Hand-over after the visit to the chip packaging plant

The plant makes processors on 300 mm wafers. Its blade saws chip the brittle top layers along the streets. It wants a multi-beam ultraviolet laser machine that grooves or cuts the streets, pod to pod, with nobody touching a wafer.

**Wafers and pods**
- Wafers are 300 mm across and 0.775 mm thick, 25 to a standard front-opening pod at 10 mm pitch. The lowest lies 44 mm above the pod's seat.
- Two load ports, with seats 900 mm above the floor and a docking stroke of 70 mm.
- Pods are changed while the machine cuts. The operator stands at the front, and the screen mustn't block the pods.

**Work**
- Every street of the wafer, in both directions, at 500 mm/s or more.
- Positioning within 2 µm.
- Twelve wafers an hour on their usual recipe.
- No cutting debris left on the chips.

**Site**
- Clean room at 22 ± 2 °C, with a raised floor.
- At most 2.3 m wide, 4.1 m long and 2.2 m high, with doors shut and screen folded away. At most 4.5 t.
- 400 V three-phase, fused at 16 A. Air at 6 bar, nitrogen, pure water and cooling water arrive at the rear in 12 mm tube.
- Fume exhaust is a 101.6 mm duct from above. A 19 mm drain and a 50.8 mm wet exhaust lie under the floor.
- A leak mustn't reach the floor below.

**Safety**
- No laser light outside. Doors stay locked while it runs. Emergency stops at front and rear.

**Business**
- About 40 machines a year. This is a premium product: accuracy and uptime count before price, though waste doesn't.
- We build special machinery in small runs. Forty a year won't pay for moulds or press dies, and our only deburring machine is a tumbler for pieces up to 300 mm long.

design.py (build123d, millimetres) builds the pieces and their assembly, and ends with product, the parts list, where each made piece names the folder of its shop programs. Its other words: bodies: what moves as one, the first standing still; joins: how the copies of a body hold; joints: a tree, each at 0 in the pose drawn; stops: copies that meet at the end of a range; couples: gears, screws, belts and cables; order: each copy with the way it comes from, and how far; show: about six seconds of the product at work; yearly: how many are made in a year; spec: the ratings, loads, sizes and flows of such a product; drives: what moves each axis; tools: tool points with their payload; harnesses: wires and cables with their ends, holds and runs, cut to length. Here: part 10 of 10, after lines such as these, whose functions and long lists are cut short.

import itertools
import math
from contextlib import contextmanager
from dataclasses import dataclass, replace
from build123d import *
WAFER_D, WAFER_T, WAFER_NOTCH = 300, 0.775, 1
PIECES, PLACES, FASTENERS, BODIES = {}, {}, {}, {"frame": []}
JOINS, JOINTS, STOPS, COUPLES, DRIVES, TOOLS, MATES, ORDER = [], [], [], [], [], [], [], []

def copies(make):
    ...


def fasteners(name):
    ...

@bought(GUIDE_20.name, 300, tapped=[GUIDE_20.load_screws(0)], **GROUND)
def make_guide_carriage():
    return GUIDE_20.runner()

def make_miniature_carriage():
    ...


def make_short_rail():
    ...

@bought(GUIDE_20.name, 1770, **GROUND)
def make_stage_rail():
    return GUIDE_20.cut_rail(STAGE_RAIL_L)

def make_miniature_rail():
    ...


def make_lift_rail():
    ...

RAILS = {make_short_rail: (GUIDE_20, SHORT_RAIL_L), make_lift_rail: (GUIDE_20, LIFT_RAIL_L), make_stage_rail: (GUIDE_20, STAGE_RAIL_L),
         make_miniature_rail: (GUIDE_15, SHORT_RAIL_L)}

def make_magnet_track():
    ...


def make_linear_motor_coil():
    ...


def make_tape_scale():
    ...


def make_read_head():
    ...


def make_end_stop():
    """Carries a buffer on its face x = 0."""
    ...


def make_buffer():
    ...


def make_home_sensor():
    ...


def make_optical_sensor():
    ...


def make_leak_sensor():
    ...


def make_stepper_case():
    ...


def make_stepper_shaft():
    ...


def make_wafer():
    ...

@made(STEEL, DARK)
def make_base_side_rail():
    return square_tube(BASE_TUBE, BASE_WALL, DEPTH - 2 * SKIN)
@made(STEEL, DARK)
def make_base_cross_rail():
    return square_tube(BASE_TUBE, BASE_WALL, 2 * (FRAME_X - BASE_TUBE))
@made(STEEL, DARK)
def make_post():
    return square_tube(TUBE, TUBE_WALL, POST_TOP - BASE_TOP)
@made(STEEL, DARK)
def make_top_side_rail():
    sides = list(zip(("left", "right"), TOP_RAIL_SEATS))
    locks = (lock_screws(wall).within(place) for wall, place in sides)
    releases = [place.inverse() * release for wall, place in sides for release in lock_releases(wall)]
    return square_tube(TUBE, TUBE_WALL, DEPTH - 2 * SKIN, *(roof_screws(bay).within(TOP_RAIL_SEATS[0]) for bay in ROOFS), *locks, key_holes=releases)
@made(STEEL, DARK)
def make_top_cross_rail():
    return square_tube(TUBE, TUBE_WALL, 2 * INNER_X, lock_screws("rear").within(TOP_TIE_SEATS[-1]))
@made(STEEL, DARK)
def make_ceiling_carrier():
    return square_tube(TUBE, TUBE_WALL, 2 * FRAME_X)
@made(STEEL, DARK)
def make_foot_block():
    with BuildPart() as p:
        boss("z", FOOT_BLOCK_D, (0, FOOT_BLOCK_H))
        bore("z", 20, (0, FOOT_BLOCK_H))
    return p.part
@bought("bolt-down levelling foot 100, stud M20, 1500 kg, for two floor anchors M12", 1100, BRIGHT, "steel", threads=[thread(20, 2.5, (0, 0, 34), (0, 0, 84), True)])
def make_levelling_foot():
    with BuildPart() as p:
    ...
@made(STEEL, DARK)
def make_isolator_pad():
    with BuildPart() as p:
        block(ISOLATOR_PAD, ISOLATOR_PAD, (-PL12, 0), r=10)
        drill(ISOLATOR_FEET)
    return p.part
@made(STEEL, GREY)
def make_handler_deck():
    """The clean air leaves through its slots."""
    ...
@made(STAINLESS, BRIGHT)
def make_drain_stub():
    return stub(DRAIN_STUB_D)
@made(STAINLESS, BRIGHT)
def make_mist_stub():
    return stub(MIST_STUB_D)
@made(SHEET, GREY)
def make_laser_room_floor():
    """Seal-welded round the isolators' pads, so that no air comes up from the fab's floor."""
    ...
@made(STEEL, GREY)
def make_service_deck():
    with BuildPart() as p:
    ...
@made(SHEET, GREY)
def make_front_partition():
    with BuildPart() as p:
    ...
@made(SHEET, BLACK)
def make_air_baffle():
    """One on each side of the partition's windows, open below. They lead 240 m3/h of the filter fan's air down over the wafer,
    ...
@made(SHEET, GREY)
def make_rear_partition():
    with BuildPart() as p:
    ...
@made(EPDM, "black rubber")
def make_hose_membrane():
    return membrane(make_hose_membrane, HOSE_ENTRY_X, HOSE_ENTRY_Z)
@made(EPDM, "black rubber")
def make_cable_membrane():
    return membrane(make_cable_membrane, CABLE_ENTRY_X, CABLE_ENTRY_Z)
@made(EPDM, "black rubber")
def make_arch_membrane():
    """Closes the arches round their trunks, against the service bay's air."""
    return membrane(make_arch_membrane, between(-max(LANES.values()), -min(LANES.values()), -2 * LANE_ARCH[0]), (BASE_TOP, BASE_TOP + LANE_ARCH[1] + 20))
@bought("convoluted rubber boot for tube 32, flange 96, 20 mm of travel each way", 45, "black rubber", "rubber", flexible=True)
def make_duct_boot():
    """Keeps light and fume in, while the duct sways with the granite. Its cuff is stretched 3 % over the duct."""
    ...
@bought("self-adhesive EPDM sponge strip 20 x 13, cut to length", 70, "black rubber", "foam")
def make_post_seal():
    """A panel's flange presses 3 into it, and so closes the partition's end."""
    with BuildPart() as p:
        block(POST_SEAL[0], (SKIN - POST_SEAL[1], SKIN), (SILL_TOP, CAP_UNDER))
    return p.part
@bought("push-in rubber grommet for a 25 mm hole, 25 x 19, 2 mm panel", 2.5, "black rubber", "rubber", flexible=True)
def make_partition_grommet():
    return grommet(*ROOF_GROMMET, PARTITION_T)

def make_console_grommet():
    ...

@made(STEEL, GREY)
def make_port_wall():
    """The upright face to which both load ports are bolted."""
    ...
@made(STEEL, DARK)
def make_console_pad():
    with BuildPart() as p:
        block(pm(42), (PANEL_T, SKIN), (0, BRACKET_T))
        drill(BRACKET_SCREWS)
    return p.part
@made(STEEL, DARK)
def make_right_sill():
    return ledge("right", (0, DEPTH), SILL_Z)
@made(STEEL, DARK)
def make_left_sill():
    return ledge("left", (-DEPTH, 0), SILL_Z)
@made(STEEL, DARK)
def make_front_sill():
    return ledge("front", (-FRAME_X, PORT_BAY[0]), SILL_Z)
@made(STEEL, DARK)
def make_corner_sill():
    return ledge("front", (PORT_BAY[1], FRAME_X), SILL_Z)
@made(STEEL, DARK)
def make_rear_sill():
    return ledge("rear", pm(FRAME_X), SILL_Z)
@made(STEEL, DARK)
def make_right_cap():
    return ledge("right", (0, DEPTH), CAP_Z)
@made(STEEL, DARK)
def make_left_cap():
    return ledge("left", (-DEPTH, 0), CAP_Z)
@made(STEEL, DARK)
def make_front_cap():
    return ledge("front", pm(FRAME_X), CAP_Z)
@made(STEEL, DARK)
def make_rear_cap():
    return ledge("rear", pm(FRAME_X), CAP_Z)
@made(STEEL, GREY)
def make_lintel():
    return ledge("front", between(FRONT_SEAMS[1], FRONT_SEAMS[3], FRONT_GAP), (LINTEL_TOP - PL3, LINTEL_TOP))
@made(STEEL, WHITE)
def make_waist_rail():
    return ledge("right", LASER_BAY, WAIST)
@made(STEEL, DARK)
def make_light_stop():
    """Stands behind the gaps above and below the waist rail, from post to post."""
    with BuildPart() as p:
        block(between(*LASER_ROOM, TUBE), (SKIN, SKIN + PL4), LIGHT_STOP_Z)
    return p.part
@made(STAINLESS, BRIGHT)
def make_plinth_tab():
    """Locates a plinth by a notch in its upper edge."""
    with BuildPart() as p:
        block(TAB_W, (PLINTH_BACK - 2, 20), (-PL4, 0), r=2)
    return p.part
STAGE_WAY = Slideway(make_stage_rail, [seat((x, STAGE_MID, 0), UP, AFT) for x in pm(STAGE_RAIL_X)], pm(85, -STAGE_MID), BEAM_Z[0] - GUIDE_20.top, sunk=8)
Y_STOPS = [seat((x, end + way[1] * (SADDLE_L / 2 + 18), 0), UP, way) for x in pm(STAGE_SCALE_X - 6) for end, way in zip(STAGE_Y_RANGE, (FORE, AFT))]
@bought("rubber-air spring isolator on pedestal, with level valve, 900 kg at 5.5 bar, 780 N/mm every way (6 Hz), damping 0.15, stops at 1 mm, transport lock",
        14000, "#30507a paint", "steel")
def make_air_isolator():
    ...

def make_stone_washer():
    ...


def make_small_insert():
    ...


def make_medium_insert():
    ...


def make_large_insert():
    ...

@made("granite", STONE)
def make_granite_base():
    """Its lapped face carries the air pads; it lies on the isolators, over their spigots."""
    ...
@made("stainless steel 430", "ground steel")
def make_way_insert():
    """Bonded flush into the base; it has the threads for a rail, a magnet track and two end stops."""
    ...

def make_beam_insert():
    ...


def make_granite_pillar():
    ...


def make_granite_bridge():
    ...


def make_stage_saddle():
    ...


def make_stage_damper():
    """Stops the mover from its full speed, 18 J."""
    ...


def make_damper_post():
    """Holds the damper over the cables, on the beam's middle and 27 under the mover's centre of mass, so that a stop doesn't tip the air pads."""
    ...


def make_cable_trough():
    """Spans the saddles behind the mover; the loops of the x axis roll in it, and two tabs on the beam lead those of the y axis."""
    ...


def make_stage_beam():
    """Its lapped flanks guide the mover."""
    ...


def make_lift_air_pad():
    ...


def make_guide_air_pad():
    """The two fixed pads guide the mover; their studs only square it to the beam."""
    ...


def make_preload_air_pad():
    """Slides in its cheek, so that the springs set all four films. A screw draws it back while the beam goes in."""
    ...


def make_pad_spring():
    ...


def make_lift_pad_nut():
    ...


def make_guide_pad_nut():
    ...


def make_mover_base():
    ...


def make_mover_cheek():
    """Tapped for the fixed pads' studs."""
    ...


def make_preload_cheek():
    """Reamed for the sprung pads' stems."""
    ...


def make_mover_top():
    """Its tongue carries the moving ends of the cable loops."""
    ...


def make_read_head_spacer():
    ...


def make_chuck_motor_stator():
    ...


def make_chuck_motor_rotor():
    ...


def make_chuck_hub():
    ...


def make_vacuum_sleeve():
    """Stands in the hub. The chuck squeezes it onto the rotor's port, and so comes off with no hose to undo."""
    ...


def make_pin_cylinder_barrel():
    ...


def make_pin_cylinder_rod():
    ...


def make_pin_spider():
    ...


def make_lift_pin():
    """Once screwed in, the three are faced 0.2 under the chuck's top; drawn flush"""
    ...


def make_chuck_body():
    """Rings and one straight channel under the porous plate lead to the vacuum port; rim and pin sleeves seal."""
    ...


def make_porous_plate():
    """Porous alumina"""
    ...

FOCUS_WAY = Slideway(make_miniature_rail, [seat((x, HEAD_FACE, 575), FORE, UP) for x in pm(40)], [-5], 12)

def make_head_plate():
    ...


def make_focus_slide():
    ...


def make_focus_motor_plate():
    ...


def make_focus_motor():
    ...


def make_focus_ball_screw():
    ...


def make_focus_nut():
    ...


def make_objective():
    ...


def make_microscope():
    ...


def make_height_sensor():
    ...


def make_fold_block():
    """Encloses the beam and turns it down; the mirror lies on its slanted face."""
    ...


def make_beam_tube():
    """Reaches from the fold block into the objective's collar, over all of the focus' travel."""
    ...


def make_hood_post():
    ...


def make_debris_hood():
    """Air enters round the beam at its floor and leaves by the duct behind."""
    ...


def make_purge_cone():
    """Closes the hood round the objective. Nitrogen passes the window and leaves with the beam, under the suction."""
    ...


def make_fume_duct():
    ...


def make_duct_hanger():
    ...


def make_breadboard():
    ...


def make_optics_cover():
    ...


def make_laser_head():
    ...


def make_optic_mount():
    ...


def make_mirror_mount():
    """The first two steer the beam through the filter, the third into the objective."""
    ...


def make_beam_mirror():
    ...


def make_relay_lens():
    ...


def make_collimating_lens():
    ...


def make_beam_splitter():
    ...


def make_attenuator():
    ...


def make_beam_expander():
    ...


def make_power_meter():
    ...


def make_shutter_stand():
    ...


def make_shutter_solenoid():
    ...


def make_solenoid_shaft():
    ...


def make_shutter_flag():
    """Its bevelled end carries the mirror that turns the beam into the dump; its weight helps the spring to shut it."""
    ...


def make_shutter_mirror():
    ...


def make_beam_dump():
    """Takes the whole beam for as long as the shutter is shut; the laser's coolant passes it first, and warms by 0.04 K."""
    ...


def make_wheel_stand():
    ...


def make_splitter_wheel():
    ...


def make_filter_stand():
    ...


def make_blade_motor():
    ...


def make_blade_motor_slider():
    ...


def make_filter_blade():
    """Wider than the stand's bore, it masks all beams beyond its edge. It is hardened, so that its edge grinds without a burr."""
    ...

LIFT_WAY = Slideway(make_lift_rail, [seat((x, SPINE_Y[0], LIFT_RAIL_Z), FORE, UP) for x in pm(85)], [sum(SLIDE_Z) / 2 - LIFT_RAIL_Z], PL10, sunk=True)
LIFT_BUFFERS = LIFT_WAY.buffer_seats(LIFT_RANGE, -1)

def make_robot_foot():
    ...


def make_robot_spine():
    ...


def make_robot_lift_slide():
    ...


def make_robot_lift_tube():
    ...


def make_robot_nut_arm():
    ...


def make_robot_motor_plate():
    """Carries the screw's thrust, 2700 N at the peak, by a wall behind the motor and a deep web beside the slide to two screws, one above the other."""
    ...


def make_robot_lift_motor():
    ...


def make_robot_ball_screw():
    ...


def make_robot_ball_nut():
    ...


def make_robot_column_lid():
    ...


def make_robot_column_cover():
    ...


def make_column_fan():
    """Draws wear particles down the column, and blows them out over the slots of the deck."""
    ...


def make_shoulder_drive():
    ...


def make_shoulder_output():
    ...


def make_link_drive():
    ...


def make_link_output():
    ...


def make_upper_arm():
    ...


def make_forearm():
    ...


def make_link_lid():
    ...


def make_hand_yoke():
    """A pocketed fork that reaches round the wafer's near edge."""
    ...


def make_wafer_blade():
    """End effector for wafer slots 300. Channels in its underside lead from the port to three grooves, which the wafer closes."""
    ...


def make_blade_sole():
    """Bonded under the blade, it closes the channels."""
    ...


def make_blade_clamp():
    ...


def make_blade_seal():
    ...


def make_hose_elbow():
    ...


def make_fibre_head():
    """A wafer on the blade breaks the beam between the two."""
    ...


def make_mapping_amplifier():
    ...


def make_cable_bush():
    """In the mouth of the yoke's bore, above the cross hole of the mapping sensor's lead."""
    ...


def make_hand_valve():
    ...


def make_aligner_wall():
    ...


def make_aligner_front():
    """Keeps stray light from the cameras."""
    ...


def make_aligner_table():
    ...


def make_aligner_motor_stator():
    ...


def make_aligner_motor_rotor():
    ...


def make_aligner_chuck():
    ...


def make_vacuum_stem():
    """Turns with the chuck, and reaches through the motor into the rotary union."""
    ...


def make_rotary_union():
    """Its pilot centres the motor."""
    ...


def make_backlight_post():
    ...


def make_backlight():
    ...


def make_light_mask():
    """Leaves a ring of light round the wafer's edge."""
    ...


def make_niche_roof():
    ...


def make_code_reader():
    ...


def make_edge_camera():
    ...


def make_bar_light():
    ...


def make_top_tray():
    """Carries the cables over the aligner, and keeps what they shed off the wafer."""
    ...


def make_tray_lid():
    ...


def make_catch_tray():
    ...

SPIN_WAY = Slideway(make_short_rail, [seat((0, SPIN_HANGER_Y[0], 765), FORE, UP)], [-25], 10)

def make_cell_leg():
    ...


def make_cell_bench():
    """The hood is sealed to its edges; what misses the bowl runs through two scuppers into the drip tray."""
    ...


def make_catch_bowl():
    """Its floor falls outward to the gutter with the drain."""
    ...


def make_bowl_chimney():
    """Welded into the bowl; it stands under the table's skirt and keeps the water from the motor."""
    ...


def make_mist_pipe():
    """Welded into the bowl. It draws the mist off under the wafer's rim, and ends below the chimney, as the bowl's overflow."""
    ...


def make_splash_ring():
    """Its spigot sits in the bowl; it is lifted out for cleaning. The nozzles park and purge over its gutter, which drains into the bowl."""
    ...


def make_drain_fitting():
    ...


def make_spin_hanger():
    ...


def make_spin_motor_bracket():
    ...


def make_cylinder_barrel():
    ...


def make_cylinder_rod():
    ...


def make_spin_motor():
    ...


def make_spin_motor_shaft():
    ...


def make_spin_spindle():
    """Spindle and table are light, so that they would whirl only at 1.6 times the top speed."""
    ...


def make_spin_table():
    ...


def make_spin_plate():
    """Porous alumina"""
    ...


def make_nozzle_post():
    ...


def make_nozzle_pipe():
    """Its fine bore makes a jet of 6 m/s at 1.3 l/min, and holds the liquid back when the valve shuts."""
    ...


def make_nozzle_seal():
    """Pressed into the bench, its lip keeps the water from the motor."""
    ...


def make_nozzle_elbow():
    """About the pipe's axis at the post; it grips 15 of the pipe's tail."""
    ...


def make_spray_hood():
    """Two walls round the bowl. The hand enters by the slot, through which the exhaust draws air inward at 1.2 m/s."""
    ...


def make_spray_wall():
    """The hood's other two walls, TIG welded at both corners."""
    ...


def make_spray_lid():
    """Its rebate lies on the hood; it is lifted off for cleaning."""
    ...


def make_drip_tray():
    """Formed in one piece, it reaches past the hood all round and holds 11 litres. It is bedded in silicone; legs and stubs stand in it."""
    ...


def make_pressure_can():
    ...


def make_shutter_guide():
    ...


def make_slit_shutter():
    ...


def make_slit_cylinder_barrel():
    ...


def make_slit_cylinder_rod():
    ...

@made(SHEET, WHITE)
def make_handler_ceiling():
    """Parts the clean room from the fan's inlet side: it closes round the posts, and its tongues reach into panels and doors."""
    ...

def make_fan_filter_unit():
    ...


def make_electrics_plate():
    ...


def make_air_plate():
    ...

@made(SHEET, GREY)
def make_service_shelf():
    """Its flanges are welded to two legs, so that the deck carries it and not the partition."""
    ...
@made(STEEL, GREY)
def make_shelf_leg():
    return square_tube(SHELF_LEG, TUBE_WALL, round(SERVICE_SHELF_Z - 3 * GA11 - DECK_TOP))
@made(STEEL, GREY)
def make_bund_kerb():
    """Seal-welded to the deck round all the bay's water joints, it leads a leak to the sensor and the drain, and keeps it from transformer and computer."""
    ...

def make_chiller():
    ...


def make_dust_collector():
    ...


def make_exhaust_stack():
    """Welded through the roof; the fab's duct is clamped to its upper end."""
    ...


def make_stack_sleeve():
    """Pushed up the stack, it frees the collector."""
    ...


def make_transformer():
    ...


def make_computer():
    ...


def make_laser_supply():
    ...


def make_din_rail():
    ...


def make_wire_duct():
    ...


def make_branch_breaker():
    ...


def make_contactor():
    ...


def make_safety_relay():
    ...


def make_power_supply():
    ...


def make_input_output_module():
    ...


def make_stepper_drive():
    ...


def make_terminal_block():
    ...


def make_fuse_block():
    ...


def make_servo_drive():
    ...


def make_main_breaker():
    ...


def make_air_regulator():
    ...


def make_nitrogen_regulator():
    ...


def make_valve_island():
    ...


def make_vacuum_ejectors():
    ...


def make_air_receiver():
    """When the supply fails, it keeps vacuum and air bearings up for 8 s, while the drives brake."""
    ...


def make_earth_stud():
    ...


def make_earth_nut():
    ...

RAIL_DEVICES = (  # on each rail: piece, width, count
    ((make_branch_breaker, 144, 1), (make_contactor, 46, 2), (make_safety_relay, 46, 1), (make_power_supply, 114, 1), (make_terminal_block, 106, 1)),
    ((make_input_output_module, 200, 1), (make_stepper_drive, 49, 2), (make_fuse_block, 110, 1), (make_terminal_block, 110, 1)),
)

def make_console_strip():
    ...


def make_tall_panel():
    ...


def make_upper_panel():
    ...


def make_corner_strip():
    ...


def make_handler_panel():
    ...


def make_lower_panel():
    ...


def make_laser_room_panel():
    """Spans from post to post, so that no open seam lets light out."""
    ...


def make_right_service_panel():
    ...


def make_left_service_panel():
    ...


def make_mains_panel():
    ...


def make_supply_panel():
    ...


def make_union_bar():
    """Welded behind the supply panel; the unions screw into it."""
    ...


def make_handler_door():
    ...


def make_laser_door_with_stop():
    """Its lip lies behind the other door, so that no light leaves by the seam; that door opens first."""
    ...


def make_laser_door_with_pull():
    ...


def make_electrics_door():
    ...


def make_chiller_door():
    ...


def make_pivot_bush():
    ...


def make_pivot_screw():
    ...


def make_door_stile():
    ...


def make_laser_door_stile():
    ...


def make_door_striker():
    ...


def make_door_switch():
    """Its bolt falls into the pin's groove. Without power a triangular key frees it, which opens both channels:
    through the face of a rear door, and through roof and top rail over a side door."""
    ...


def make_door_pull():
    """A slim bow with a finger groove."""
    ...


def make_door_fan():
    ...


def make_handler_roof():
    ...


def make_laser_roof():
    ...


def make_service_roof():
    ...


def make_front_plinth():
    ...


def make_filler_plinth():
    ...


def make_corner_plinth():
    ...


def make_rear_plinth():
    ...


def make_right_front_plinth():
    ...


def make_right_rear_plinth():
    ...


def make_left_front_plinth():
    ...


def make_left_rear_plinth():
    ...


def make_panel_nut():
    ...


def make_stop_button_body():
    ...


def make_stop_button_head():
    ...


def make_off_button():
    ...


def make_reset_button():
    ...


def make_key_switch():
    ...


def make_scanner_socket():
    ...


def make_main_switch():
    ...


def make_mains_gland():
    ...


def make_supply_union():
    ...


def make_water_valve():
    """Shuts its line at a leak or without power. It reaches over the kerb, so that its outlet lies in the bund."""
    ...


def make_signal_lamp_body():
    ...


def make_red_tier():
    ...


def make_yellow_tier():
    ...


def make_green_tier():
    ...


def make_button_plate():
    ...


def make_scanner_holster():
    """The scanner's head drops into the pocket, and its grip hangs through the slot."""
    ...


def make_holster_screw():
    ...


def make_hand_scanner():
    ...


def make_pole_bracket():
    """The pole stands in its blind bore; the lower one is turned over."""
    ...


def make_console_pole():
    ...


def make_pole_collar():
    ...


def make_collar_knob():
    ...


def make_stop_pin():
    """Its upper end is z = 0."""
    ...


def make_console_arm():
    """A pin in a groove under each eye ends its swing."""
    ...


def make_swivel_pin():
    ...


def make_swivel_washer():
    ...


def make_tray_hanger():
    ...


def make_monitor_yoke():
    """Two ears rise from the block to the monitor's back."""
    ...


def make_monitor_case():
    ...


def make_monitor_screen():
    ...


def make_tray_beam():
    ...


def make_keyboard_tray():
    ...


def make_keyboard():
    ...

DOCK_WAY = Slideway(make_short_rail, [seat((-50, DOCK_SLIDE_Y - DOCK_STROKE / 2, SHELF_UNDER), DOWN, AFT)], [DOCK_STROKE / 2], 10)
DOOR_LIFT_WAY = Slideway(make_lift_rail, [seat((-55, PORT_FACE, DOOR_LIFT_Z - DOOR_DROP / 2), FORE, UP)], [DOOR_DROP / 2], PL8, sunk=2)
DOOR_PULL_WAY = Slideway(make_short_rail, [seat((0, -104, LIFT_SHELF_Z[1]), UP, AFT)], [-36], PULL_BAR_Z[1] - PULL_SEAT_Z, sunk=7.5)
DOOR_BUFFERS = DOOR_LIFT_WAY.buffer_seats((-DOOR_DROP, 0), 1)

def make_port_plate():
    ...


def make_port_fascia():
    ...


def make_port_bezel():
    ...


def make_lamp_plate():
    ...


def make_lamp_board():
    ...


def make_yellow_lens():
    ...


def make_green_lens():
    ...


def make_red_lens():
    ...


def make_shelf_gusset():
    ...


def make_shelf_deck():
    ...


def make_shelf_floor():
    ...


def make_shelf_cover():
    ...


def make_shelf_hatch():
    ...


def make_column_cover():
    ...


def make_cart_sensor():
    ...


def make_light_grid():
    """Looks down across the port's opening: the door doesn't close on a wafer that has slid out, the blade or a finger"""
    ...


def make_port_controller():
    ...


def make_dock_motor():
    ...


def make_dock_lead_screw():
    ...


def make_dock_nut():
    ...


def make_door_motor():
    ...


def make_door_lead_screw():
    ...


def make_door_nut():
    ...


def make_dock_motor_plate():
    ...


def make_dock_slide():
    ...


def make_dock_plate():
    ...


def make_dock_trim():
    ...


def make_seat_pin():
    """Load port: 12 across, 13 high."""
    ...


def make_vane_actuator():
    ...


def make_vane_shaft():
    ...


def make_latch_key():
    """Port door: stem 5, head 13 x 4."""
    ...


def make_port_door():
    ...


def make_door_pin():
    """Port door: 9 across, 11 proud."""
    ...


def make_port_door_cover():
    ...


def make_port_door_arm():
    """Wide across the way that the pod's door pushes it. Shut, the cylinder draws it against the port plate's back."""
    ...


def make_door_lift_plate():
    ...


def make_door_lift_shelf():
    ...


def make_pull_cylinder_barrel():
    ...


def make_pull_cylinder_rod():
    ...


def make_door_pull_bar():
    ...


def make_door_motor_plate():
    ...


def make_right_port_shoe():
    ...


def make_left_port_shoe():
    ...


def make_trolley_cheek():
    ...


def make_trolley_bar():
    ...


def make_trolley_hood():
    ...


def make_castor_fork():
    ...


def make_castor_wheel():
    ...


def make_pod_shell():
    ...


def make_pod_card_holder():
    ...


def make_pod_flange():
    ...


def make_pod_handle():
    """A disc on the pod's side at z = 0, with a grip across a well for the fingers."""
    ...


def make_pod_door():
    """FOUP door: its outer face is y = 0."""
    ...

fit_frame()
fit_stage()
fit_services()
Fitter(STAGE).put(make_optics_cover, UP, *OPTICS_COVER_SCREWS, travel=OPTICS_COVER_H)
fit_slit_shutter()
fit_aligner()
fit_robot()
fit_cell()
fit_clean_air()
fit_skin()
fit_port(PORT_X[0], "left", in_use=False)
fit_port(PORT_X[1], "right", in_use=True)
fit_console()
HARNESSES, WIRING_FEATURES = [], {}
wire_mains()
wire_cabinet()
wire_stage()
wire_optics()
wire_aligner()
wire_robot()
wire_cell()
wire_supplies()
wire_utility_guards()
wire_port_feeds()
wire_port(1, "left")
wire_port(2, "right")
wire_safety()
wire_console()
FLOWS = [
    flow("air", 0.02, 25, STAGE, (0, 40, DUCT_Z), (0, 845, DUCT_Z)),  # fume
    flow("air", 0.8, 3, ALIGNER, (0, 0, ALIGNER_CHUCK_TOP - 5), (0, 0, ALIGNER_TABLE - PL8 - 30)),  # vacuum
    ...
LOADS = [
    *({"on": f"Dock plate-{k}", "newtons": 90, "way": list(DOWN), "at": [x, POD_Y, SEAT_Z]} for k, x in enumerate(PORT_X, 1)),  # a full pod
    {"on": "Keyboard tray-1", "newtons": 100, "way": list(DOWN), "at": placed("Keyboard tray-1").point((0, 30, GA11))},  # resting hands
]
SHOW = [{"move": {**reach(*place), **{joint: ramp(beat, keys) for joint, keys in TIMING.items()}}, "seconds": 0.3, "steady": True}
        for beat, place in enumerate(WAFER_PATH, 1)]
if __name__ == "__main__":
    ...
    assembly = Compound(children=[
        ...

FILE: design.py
        *copies(make_magnet_track),  # Magnet track
        *copies(make_tape_scale),  # Tape scale
        *copies(make_stage_saddle),  # Stage saddle
        *copies(make_linear_motor_coil),  # Linear motor coil
        *copies(make_read_head),  # Read head
        *copies(make_end_stop),  # End stop
        *copies(make_buffer),  # Buffer
        *copies(make_mover_base),  # Mover base
        *copies(make_lift_air_pad),  # Lift air pad
        *copies(make_lift_pad_nut),  # Lift pad nut
        *copies(make_mover_cheek),  # Mover cheek
        *copies(make_preload_cheek),  # Preload cheek
        *copies(make_guide_air_pad),  # Guide air pad
        *copies(make_guide_pad_nut),  # Guide pad nut
        *copies(make_pad_spring),  # Pad spring
        *copies(make_preload_air_pad),  # Preload air pad
        *copies(make_stage_beam),  # Stage beam
        *copies(make_beam_insert),  # Beam insert
        *copies(make_cable_trough),  # Cable trough
        *copies(make_damper_post),  # Damper post
        *copies(make_stage_damper),  # Stage damper
        *copies(make_mover_top),  # Mover top
        *copies(make_read_head_spacer),  # Read head spacer
        *copies(make_chuck_motor_stator),  # Chuck motor stator
        *copies(make_chuck_motor_rotor),  # Chuck motor rotor
        *copies(make_chuck_hub),  # Chuck hub
        *copies(make_pin_cylinder_barrel),  # Pin cylinder barrel
        *copies(make_pin_cylinder_rod),  # Pin cylinder rod
        *copies(make_pin_spider),  # Pin spider
        *copies(make_lift_pin),  # Lift pin
        *copies(make_vacuum_sleeve),  # Vacuum sleeve
        *copies(make_chuck_body),  # Chuck body
        *copies(make_porous_plate),  # Porous plate
        *copies(make_granite_pillar),  # Granite pillar
        *copies(make_large_insert),  # Large insert
        *copies(make_stone_washer),  # Stone washer
        *copies(make_granite_bridge),  # Granite bridge
        *copies(make_medium_insert),  # Medium insert
        *copies(make_small_insert),  # Small insert
        *copies(make_wafer),  # Wafer
        *copies(make_breadboard),  # Breadboard
        *copies(make_leak_sensor),  # Leak sensor
        *copies(make_shutter_stand),  # Shutter stand
        *copies(make_shutter_solenoid),  # Shutter solenoid
        *copies(make_solenoid_shaft),  # Solenoid shaft
        *copies(make_shutter_flag),  # Shutter flag
        *copies(make_shutter_mirror),  # Shutter mirror
        *copies(make_wheel_stand),  # Wheel stand
        *copies(make_stepper_case),  # Stepper case
        *copies(make_stepper_shaft),  # Stepper shaft
        *copies(make_splitter_wheel),  # Splitter wheel
        *copies(make_beam_splitter),  # Beam splitter
        *copies(make_filter_stand),  # Filter stand
        *copies(make_blade_motor),  # Blade motor
        *copies(make_blade_motor_slider),  # Blade motor slider
        *copies(make_filter_blade),  # Filter blade
        *copies(make_mirror_mount),  # Mirror mount
        *copies(make_beam_mirror),  # Beam mirror
        *copies(make_optic_mount),  # Optic mount
        *copies(make_relay_lens),  # Relay lens
        *copies(make_collimating_lens),  # Collimating lens
        *copies(make_attenuator),  # Attenuator
        *copies(make_beam_expander),  # Beam expander
        *copies(make_power_meter),  # Power meter
        *copies(make_beam_dump),  # Beam dump
        *copies(make_laser_head),  # Laser head
        *copies(make_head_plate),  # Head plate
        *copies(make_miniature_rail),  # Miniature rail
        *copies(make_miniature_carriage),  # Miniature carriage
        *copies(make_hood_post),  # Hood post
        *copies(make_focus_slide),  # Focus slide
        *copies(make_objective),  # Objective
        *copies(make_focus_motor_plate),  # Focus motor plate
        *copies(make_focus_motor),  # Focus motor
        *copies(make_focus_ball_screw),  # Focus ball screw
        *copies(make_focus_nut),  # Focus nut
        *copies(make_fold_block),  # Fold block
        *copies(make_beam_tube),  # Beam tube
        *copies(make_debris_hood),  # Debris hood
        *copies(make_purge_cone),  # Purge cone
        *copies(make_microscope),  # Microscope
        *copies(make_height_sensor),  # Height sensor
        *copies(make_duct_hanger),  # Duct hanger
        *copies(make_fume_duct),  # Fume duct
        *copies(make_electrics_plate),  # Electrics plate
        *copies(make_din_rail),  # Din rail
        *copies(make_branch_breaker),  # Branch breaker
        *copies(make_contactor),  # Contactor
        *copies(make_safety_relay),  # Safety relay
        *copies(make_power_supply),  # Power supply
        *copies(make_terminal_block),  # Terminal block
        *copies(make_input_output_module),  # Input output module
        *copies(make_stepper_drive),  # Stepper drive
        *copies(make_fuse_block),  # Fuse block
        *copies(make_wire_duct),  # Wire duct
        *copies(make_main_breaker),  # Main breaker
        *copies(make_servo_drive),  # Servo drive
        *copies(make_earth_stud),  # Earth stud
        *copies(make_air_plate),  # Air plate
        *copies(make_nitrogen_regulator),  # Nitrogen regulator
        *copies(make_panel_nut),  # Panel nut
        *copies(make_air_regulator),  # Air regulator
        *copies(make_valve_island),  # Valve island
        *copies(make_vacuum_ejectors),  # Vacuum ejectors
        *copies(make_laser_supply),  # Laser supply
        *copies(make_dust_collector),  # Dust collector
        *copies(make_chiller),  # Chiller

        *copies(make_transformer),  # Transformer
        *copies(make_computer),  # Computer
        *copies(make_air_receiver),  # Air receiver
        *copies(make_stack_sleeve),  # Stack sleeve
        *copies(make_optics_cover),  # Optics cover
        *copies(make_shutter_guide),  # Shutter guide
        *copies(make_slit_cylinder_barrel),  # Slit cylinder barrel
        *copies(make_slit_cylinder_rod),  # Slit cylinder rod
        *copies(make_slit_shutter),  # Slit shutter
        *copies(make_aligner_table),  # Aligner table
        *copies(make_rotary_union),  # Rotary union
        *copies(make_aligner_motor_stator),  # Aligner motor stator
        *copies(make_aligner_motor_rotor),  # Aligner motor rotor
        *copies(make_aligner_chuck),  # Aligner chuck
        *copies(make_vacuum_stem),  # Vacuum stem
        *copies(make_backlight_post),  # Backlight post
        *copies(make_backlight),  # Backlight
        *copies(make_light_mask),  # Light mask
        *copies(make_aligner_wall),  # Aligner wall
        *copies(make_catch_tray),  # Catch tray
        *copies(make_niche_roof),  # Niche roof
        *copies(make_code_reader),  # Code reader
        *copies(make_edge_camera),  # Edge camera
        *copies(make_bar_light),  # Bar light
        *copies(make_top_tray),  # Top tray
        *copies(make_tray_lid),  # Tray lid
        *copies(make_aligner_front),  # Aligner front
        *copies(make_robot_spine),  # Robot spine
        *copies(make_lift_rail),  # Lift rail
        *copies(make_home_sensor),  # Home sensor
        *copies(make_robot_lift_slide),  # Robot lift slide
        *copies(make_robot_nut_arm),  # Robot nut arm
        *copies(make_robot_motor_plate),  # Robot motor plate
        *copies(make_robot_lift_motor),  # Robot lift motor
        *copies(make_robot_ball_screw),  # Robot ball screw
        *copies(make_robot_ball_nut),  # Robot ball nut
        *copies(make_robot_lift_tube),  # Robot lift tube
        *copies(make_robot_foot),  # Robot foot
        *copies(make_robot_column_lid),  # Robot column lid
        *copies(make_robot_column_cover),  # Robot column cover
        *copies(make_column_fan),  # Column fan
        *copies(make_shoulder_drive),  # Shoulder drive
        *copies(make_shoulder_output),  # Shoulder output
        *copies(make_upper_arm),  # Upper arm
        *copies(make_link_drive),  # Link drive
        *copies(make_link_output),  # Link output
        *copies(make_forearm),  # Forearm
        *copies(make_hand_yoke),  # Hand yoke
        *copies(make_cable_bush),  # Cable bush
        *copies(make_blade_sole),  # Blade sole
        *copies(make_wafer_blade),  # Wafer blade
        *copies(make_blade_seal),  # Blade seal
        *copies(make_blade_clamp),  # Blade clamp
        *copies(make_hose_elbow),  # Hose elbow
        *copies(make_fibre_head),  # Fibre head
        *copies(make_optical_sensor),  # Optical sensor
        *copies(make_mapping_amplifier),  # Mapping amplifier
        *copies(make_hand_valve),  # Hand valve
        *copies(make_link_lid),  # Link lid
        *copies(make_drip_tray),  # Drip tray
        *copies(make_pressure_can),  # Pressure can
        *copies(make_spin_hanger),  # Spin hanger
        *copies(make_short_rail),  # Short rail
        *copies(make_spin_motor_bracket),  # Spin motor bracket
        *copies(make_cylinder_barrel),  # Cylinder barrel
        *copies(make_cylinder_rod),  # Cylinder rod
        *copies(make_spin_motor),  # Spin motor
        *copies(make_spin_motor_shaft),  # Spin motor shaft
        *copies(make_cell_bench),  # Cell bench
        *copies(make_nozzle_seal),  # Nozzle seal
        *copies(make_nozzle_post),  # Nozzle post
        *copies(make_catch_bowl),  # Catch bowl
        *copies(make_bowl_chimney),  # Bowl chimney
        *copies(make_mist_pipe),  # Mist pipe
        *copies(make_drain_fitting),  # Drain fitting
        *copies(make_spin_spindle),  # Spin spindle
        *copies(make_spin_table),  # Spin table
        *copies(make_spin_plate),  # Spin plate
        *copies(make_splash_ring),  # Splash ring
        *copies(make_nozzle_pipe),  # Nozzle pipe
        *copies(make_nozzle_elbow),  # Nozzle elbow
        *copies(make_cell_leg),  # Cell leg
        *copies(make_spray_hood),  # Spray hood
        *copies(make_spray_wall),  # Spray wall
        *copies(make_spray_lid),  # Spray lid
        *copies(make_fan_filter_unit),  # Fan filter unit
        *copies(make_console_strip),  # Console strip
        *copies(make_console_grommet),  # Console grommet
        *copies(make_signal_lamp_body),  # Signal lamp body
        *copies(make_green_tier),  # Green tier
        *copies(make_yellow_tier),  # Yellow tier
        *copies(make_red_tier),  # Red tier
        *copies(make_button_plate),  # Button plate
        *copies(make_key_switch),  # Key switch
        *copies(make_reset_button),  # Reset button
        *copies(make_off_button),  # Off button
        *copies(make_stop_button_body),  # Stop button body
        *copies(make_stop_button_head),  # Stop button head
        *copies(make_scanner_socket),  # Scanner socket
        *copies(make_scanner_holster),  # Scanner holster
        *copies(make_holster_screw),  # Holster screw
        *copies(make_hand_scanner),  # Hand scanner
        *copies(make_right_service_panel),  # Right service panel
        *copies(make_mains_panel),  # Mains panel
        *copies(make_main_switch),  # Main switch
        *copies(make_mains_gland),  # Mains gland
        *copies(make_earth_nut),  # Earth nut
        *copies(make_supply_panel),  # Supply panel
        *copies(make_union_bar),  # Union bar
        *copies(make_water_valve),  # Water valve
        *copies(make_supply_union),  # Supply union
        *copies(make_tall_panel),  # Tall panel
        *copies(make_upper_panel),  # Upper panel
        *copies(make_corner_strip),  # Corner strip
        *copies(make_handler_panel),  # Handler panel
        *copies(make_laser_room_panel),  # Laser room panel
        *copies(make_left_service_panel),  # Left service panel
        *copies(make_door_switch),  # Door switch
        *copies(make_handler_door),  # Handler door
        *copies(make_door_stile),  # Door stile
        *copies(make_pivot_bush),  # Pivot bush
        *copies(make_door_striker),  # Door striker
        *copies(make_pivot_screw),  # Pivot screw
        *copies(make_laser_door_with_stop),  # Laser door with stop
        *copies(make_laser_door_stile),  # Laser door stile
        *copies(make_laser_door_with_pull),  # Laser door with pull
        *copies(make_door_pull),  # Door pull
        *copies(make_electrics_door),  # Electrics door
        *copies(make_door_fan),  # Door fan
        *copies(make_chiller_door),  # Chiller door
        *copies(make_lower_panel),  # Lower panel
        *copies(make_handler_roof),  # Handler roof
        *copies(make_laser_roof),  # Laser roof
        *copies(make_service_roof),  # Service roof
        *copies(make_exhaust_stack),  # Exhaust stack
        *copies(make_front_plinth),  # Front plinth
        *copies(make_filler_plinth),  # Filler plinth
        *copies(make_corner_plinth),  # Corner plinth
        *copies(make_rear_plinth),  # Rear plinth
        *copies(make_right_front_plinth),  # Right front plinth
        *copies(make_right_rear_plinth),  # Right rear plinth
        *copies(make_left_front_plinth),  # Left front plinth
        *copies(make_left_rear_plinth),  # Left rear plinth
        *copies(make_port_plate),  # Port plate
        *copies(make_light_grid),  # Light grid
        *copies(make_port_bezel),  # Port bezel
        *copies(make_lamp_board),  # Lamp board
        *copies(make_port_controller),  # Port controller
        *copies(make_door_lift_plate),  # Door lift plate
        *copies(make_door_lift_shelf),  # Door lift shelf
        *copies(make_door_pull_bar),  # Door pull bar
        *copies(make_pull_cylinder_barrel),  # Pull cylinder barrel
        *copies(make_pull_cylinder_rod),  # Pull cylinder rod
        *copies(make_door_motor_plate),  # Door motor plate
        *copies(make_door_motor),  # Door motor
        *copies(make_door_lead_screw),  # Door lead screw
        *copies(make_door_nut),  # Door nut
        *copies(make_port_door_arm),  # Port door arm
        *copies(make_port_door),  # Port door
        *copies(make_door_pin),  # Door pin
        *copies(make_vane_actuator),  # Vane actuator
        *copies(make_vane_shaft),  # Vane shaft
        *copies(make_latch_key),  # Latch key
        *copies(make_port_door_cover),  # Port door cover

        *copies(make_shelf_gusset),  # Shelf gusset
        *copies(make_shelf_deck),  # Shelf deck
        *copies(make_dock_slide),  # Dock slide
        *copies(make_dock_motor_plate),  # Dock motor plate
        *copies(make_dock_motor),  # Dock motor
        *copies(make_dock_lead_screw),  # Dock lead screw
        *copies(make_dock_nut),  # Dock nut
        *copies(make_dock_plate),  # Dock plate
        *copies(make_seat_pin),  # Seat pin
        *copies(make_dock_trim),  # Dock trim
        *copies(make_shelf_floor),  # Shelf floor
        *copies(make_shelf_cover),  # Shelf cover
        *copies(make_left_port_shoe),  # Left port shoe
        *copies(make_right_port_shoe),  # Right port shoe
        *copies(make_column_cover),  # Column cover
        *copies(make_cart_sensor),  # Cart sensor
        *copies(make_trolley_cheek),  # Trolley cheek
        *copies(make_trolley_bar),  # Trolley bar
        *copies(make_trolley_hood),  # Trolley hood
        *copies(make_castor_fork),  # Castor fork
        *copies(make_castor_wheel),  # Castor wheel
        *copies(make_port_fascia),  # Port fascia
        *copies(make_lamp_plate),  # Lamp plate
        *copies(make_yellow_lens),  # Yellow lens
        *copies(make_green_lens),  # Green lens
        *copies(make_red_lens),  # Red lens
        *copies(make_shelf_hatch),  # Shelf hatch
        *copies(make_pod_shell),  # Pod shell
        *copies(make_pod_card_holder),  # Pod card holder
        *copies(make_pod_flange),  # Pod flange
        *copies(make_pod_handle),  # Pod handle
        *copies(make_pod_door),  # Pod door
        *copies(make_pole_bracket),  # Pole bracket
        *copies(make_console_pole),  # Console pole
        *copies(make_pole_collar),  # Pole collar
        *copies(make_collar_knob),  # Collar knob
        *copies(make_stop_pin),  # Stop pin
        *copies(make_console_arm),  # Console arm
        *copies(make_tray_hanger),  # Tray hanger
        *copies(make_swivel_pin),  # Swivel pin
        *copies(make_swivel_washer),  # Swivel washer
        *copies(make_tray_beam),  # Tray beam
        *copies(make_keyboard_tray),  # Keyboard tray
        *copies(make_keyboard),  # Keyboard
        *copies(make_monitor_yoke),  # Monitor yoke
        *copies(make_monitor_case),  # Monitor case
        *copies(make_monitor_screen),  # Monitor screen
        *fasteners("Button screw M3x8"),  # Button screw M3x8
        *fasteners("Button screw M4x6"),  # Button screw M4x6
        *fasteners("Button screw M4x8"),  # Button screw M4x8
        *fasteners("Button screw M4x10"),  # Button screw M4x10
        *fasteners("Button screw M4x12"),  # Button screw M4x12
        *fasteners("Button screw M4x16"),  # Button screw M4x16
        *fasteners("Button screw M4x20"),  # Button screw M4x20
        *fasteners("Button screw M5x12"),  # Button screw M5x12
        *fasteners("Cap screw M2x4"),  # Cap screw M2x4
        *fasteners("Cap screw M3x10"),  # Cap screw M3x10
        *fasteners("Cap screw M3x12"),  # Cap screw M3x12
        *fasteners("Cap screw M3x16"),  # Cap screw M3x16
        *fasteners("Cap screw M3x30"),  # Cap screw M3x30
        *fasteners("Cap screw M4x12"),  # Cap screw M4x12
        *fasteners("Cap screw M4x20"),  # Cap screw M4x20
        *fasteners("Cap screw M4x35"),  # Cap screw M4x35
        *fasteners("Cap screw M5x16"),  # Cap screw M5x16
        *fasteners("Cap screw M5x20"),  # Cap screw M5x20
        *fasteners("Cap screw M5x25"),  # Cap screw M5x25
        *fasteners("Cap screw M5x80"),  # Cap screw M5x80
        *fasteners("Cap screw M6x10"),  # Cap screw M6x10
        *fasteners("Cap screw M6x16"),  # Cap screw M6x16
        *fasteners("Cap screw M6x20"),  # Cap screw M6x20
        *fasteners("Cap screw M6x25"),  # Cap screw M6x25
        *fasteners("Cap screw M6x30"),  # Cap screw M6x30
        *fasteners("Cap screw M8x25"),  # Cap screw M8x25
        *fasteners("Cap screw M8x30"),  # Cap screw M8x30
        *fasteners("Cap screw M8x100"),  # Cap screw M8x100
        *fasteners("Cap screw M10x30"),  # Cap screw M10x30
        *fasteners("Cap screw M16x160"),  # Cap screw M16x160
        *fasteners("Cap screw M16x260"),  # Cap screw M16x260
        *fasteners("Set screw M4x5"),  # Set screw M4x5
        *fasteners("Set screw M5x8"),  # Set screw M5x8
        *fasteners("Set screw M6x10"),  # Set screw M6x10
        *fasteners("Set screw M8x16"),  # Set screw M8x16
    ])

product = {
    "name": "Laser wafer dicing and grooving machine",
    "yearly": 40,
    "pieces": PIECES,
    "bodies": BODIES,
    "joins": JOINS,
    "joints": JOINTS,
    "stops": STOPS,
    "couples": COUPLES,
    "drives": DRIVES,
    "tools": TOOLS,
    "order": ORDER,
    "harnesses": HARNESSES,
    "show": SHOW,
    "spec": {
        "grams": 3900000,
        "wafer": WAFER_D, "volts": 400, "watts": 6000, "bar": 6, "rpm": 3000, "range_c": [20, 24],
        "mates": MATES,
        "flows": FLOWS,
        "loads": LOADS,
    },
}
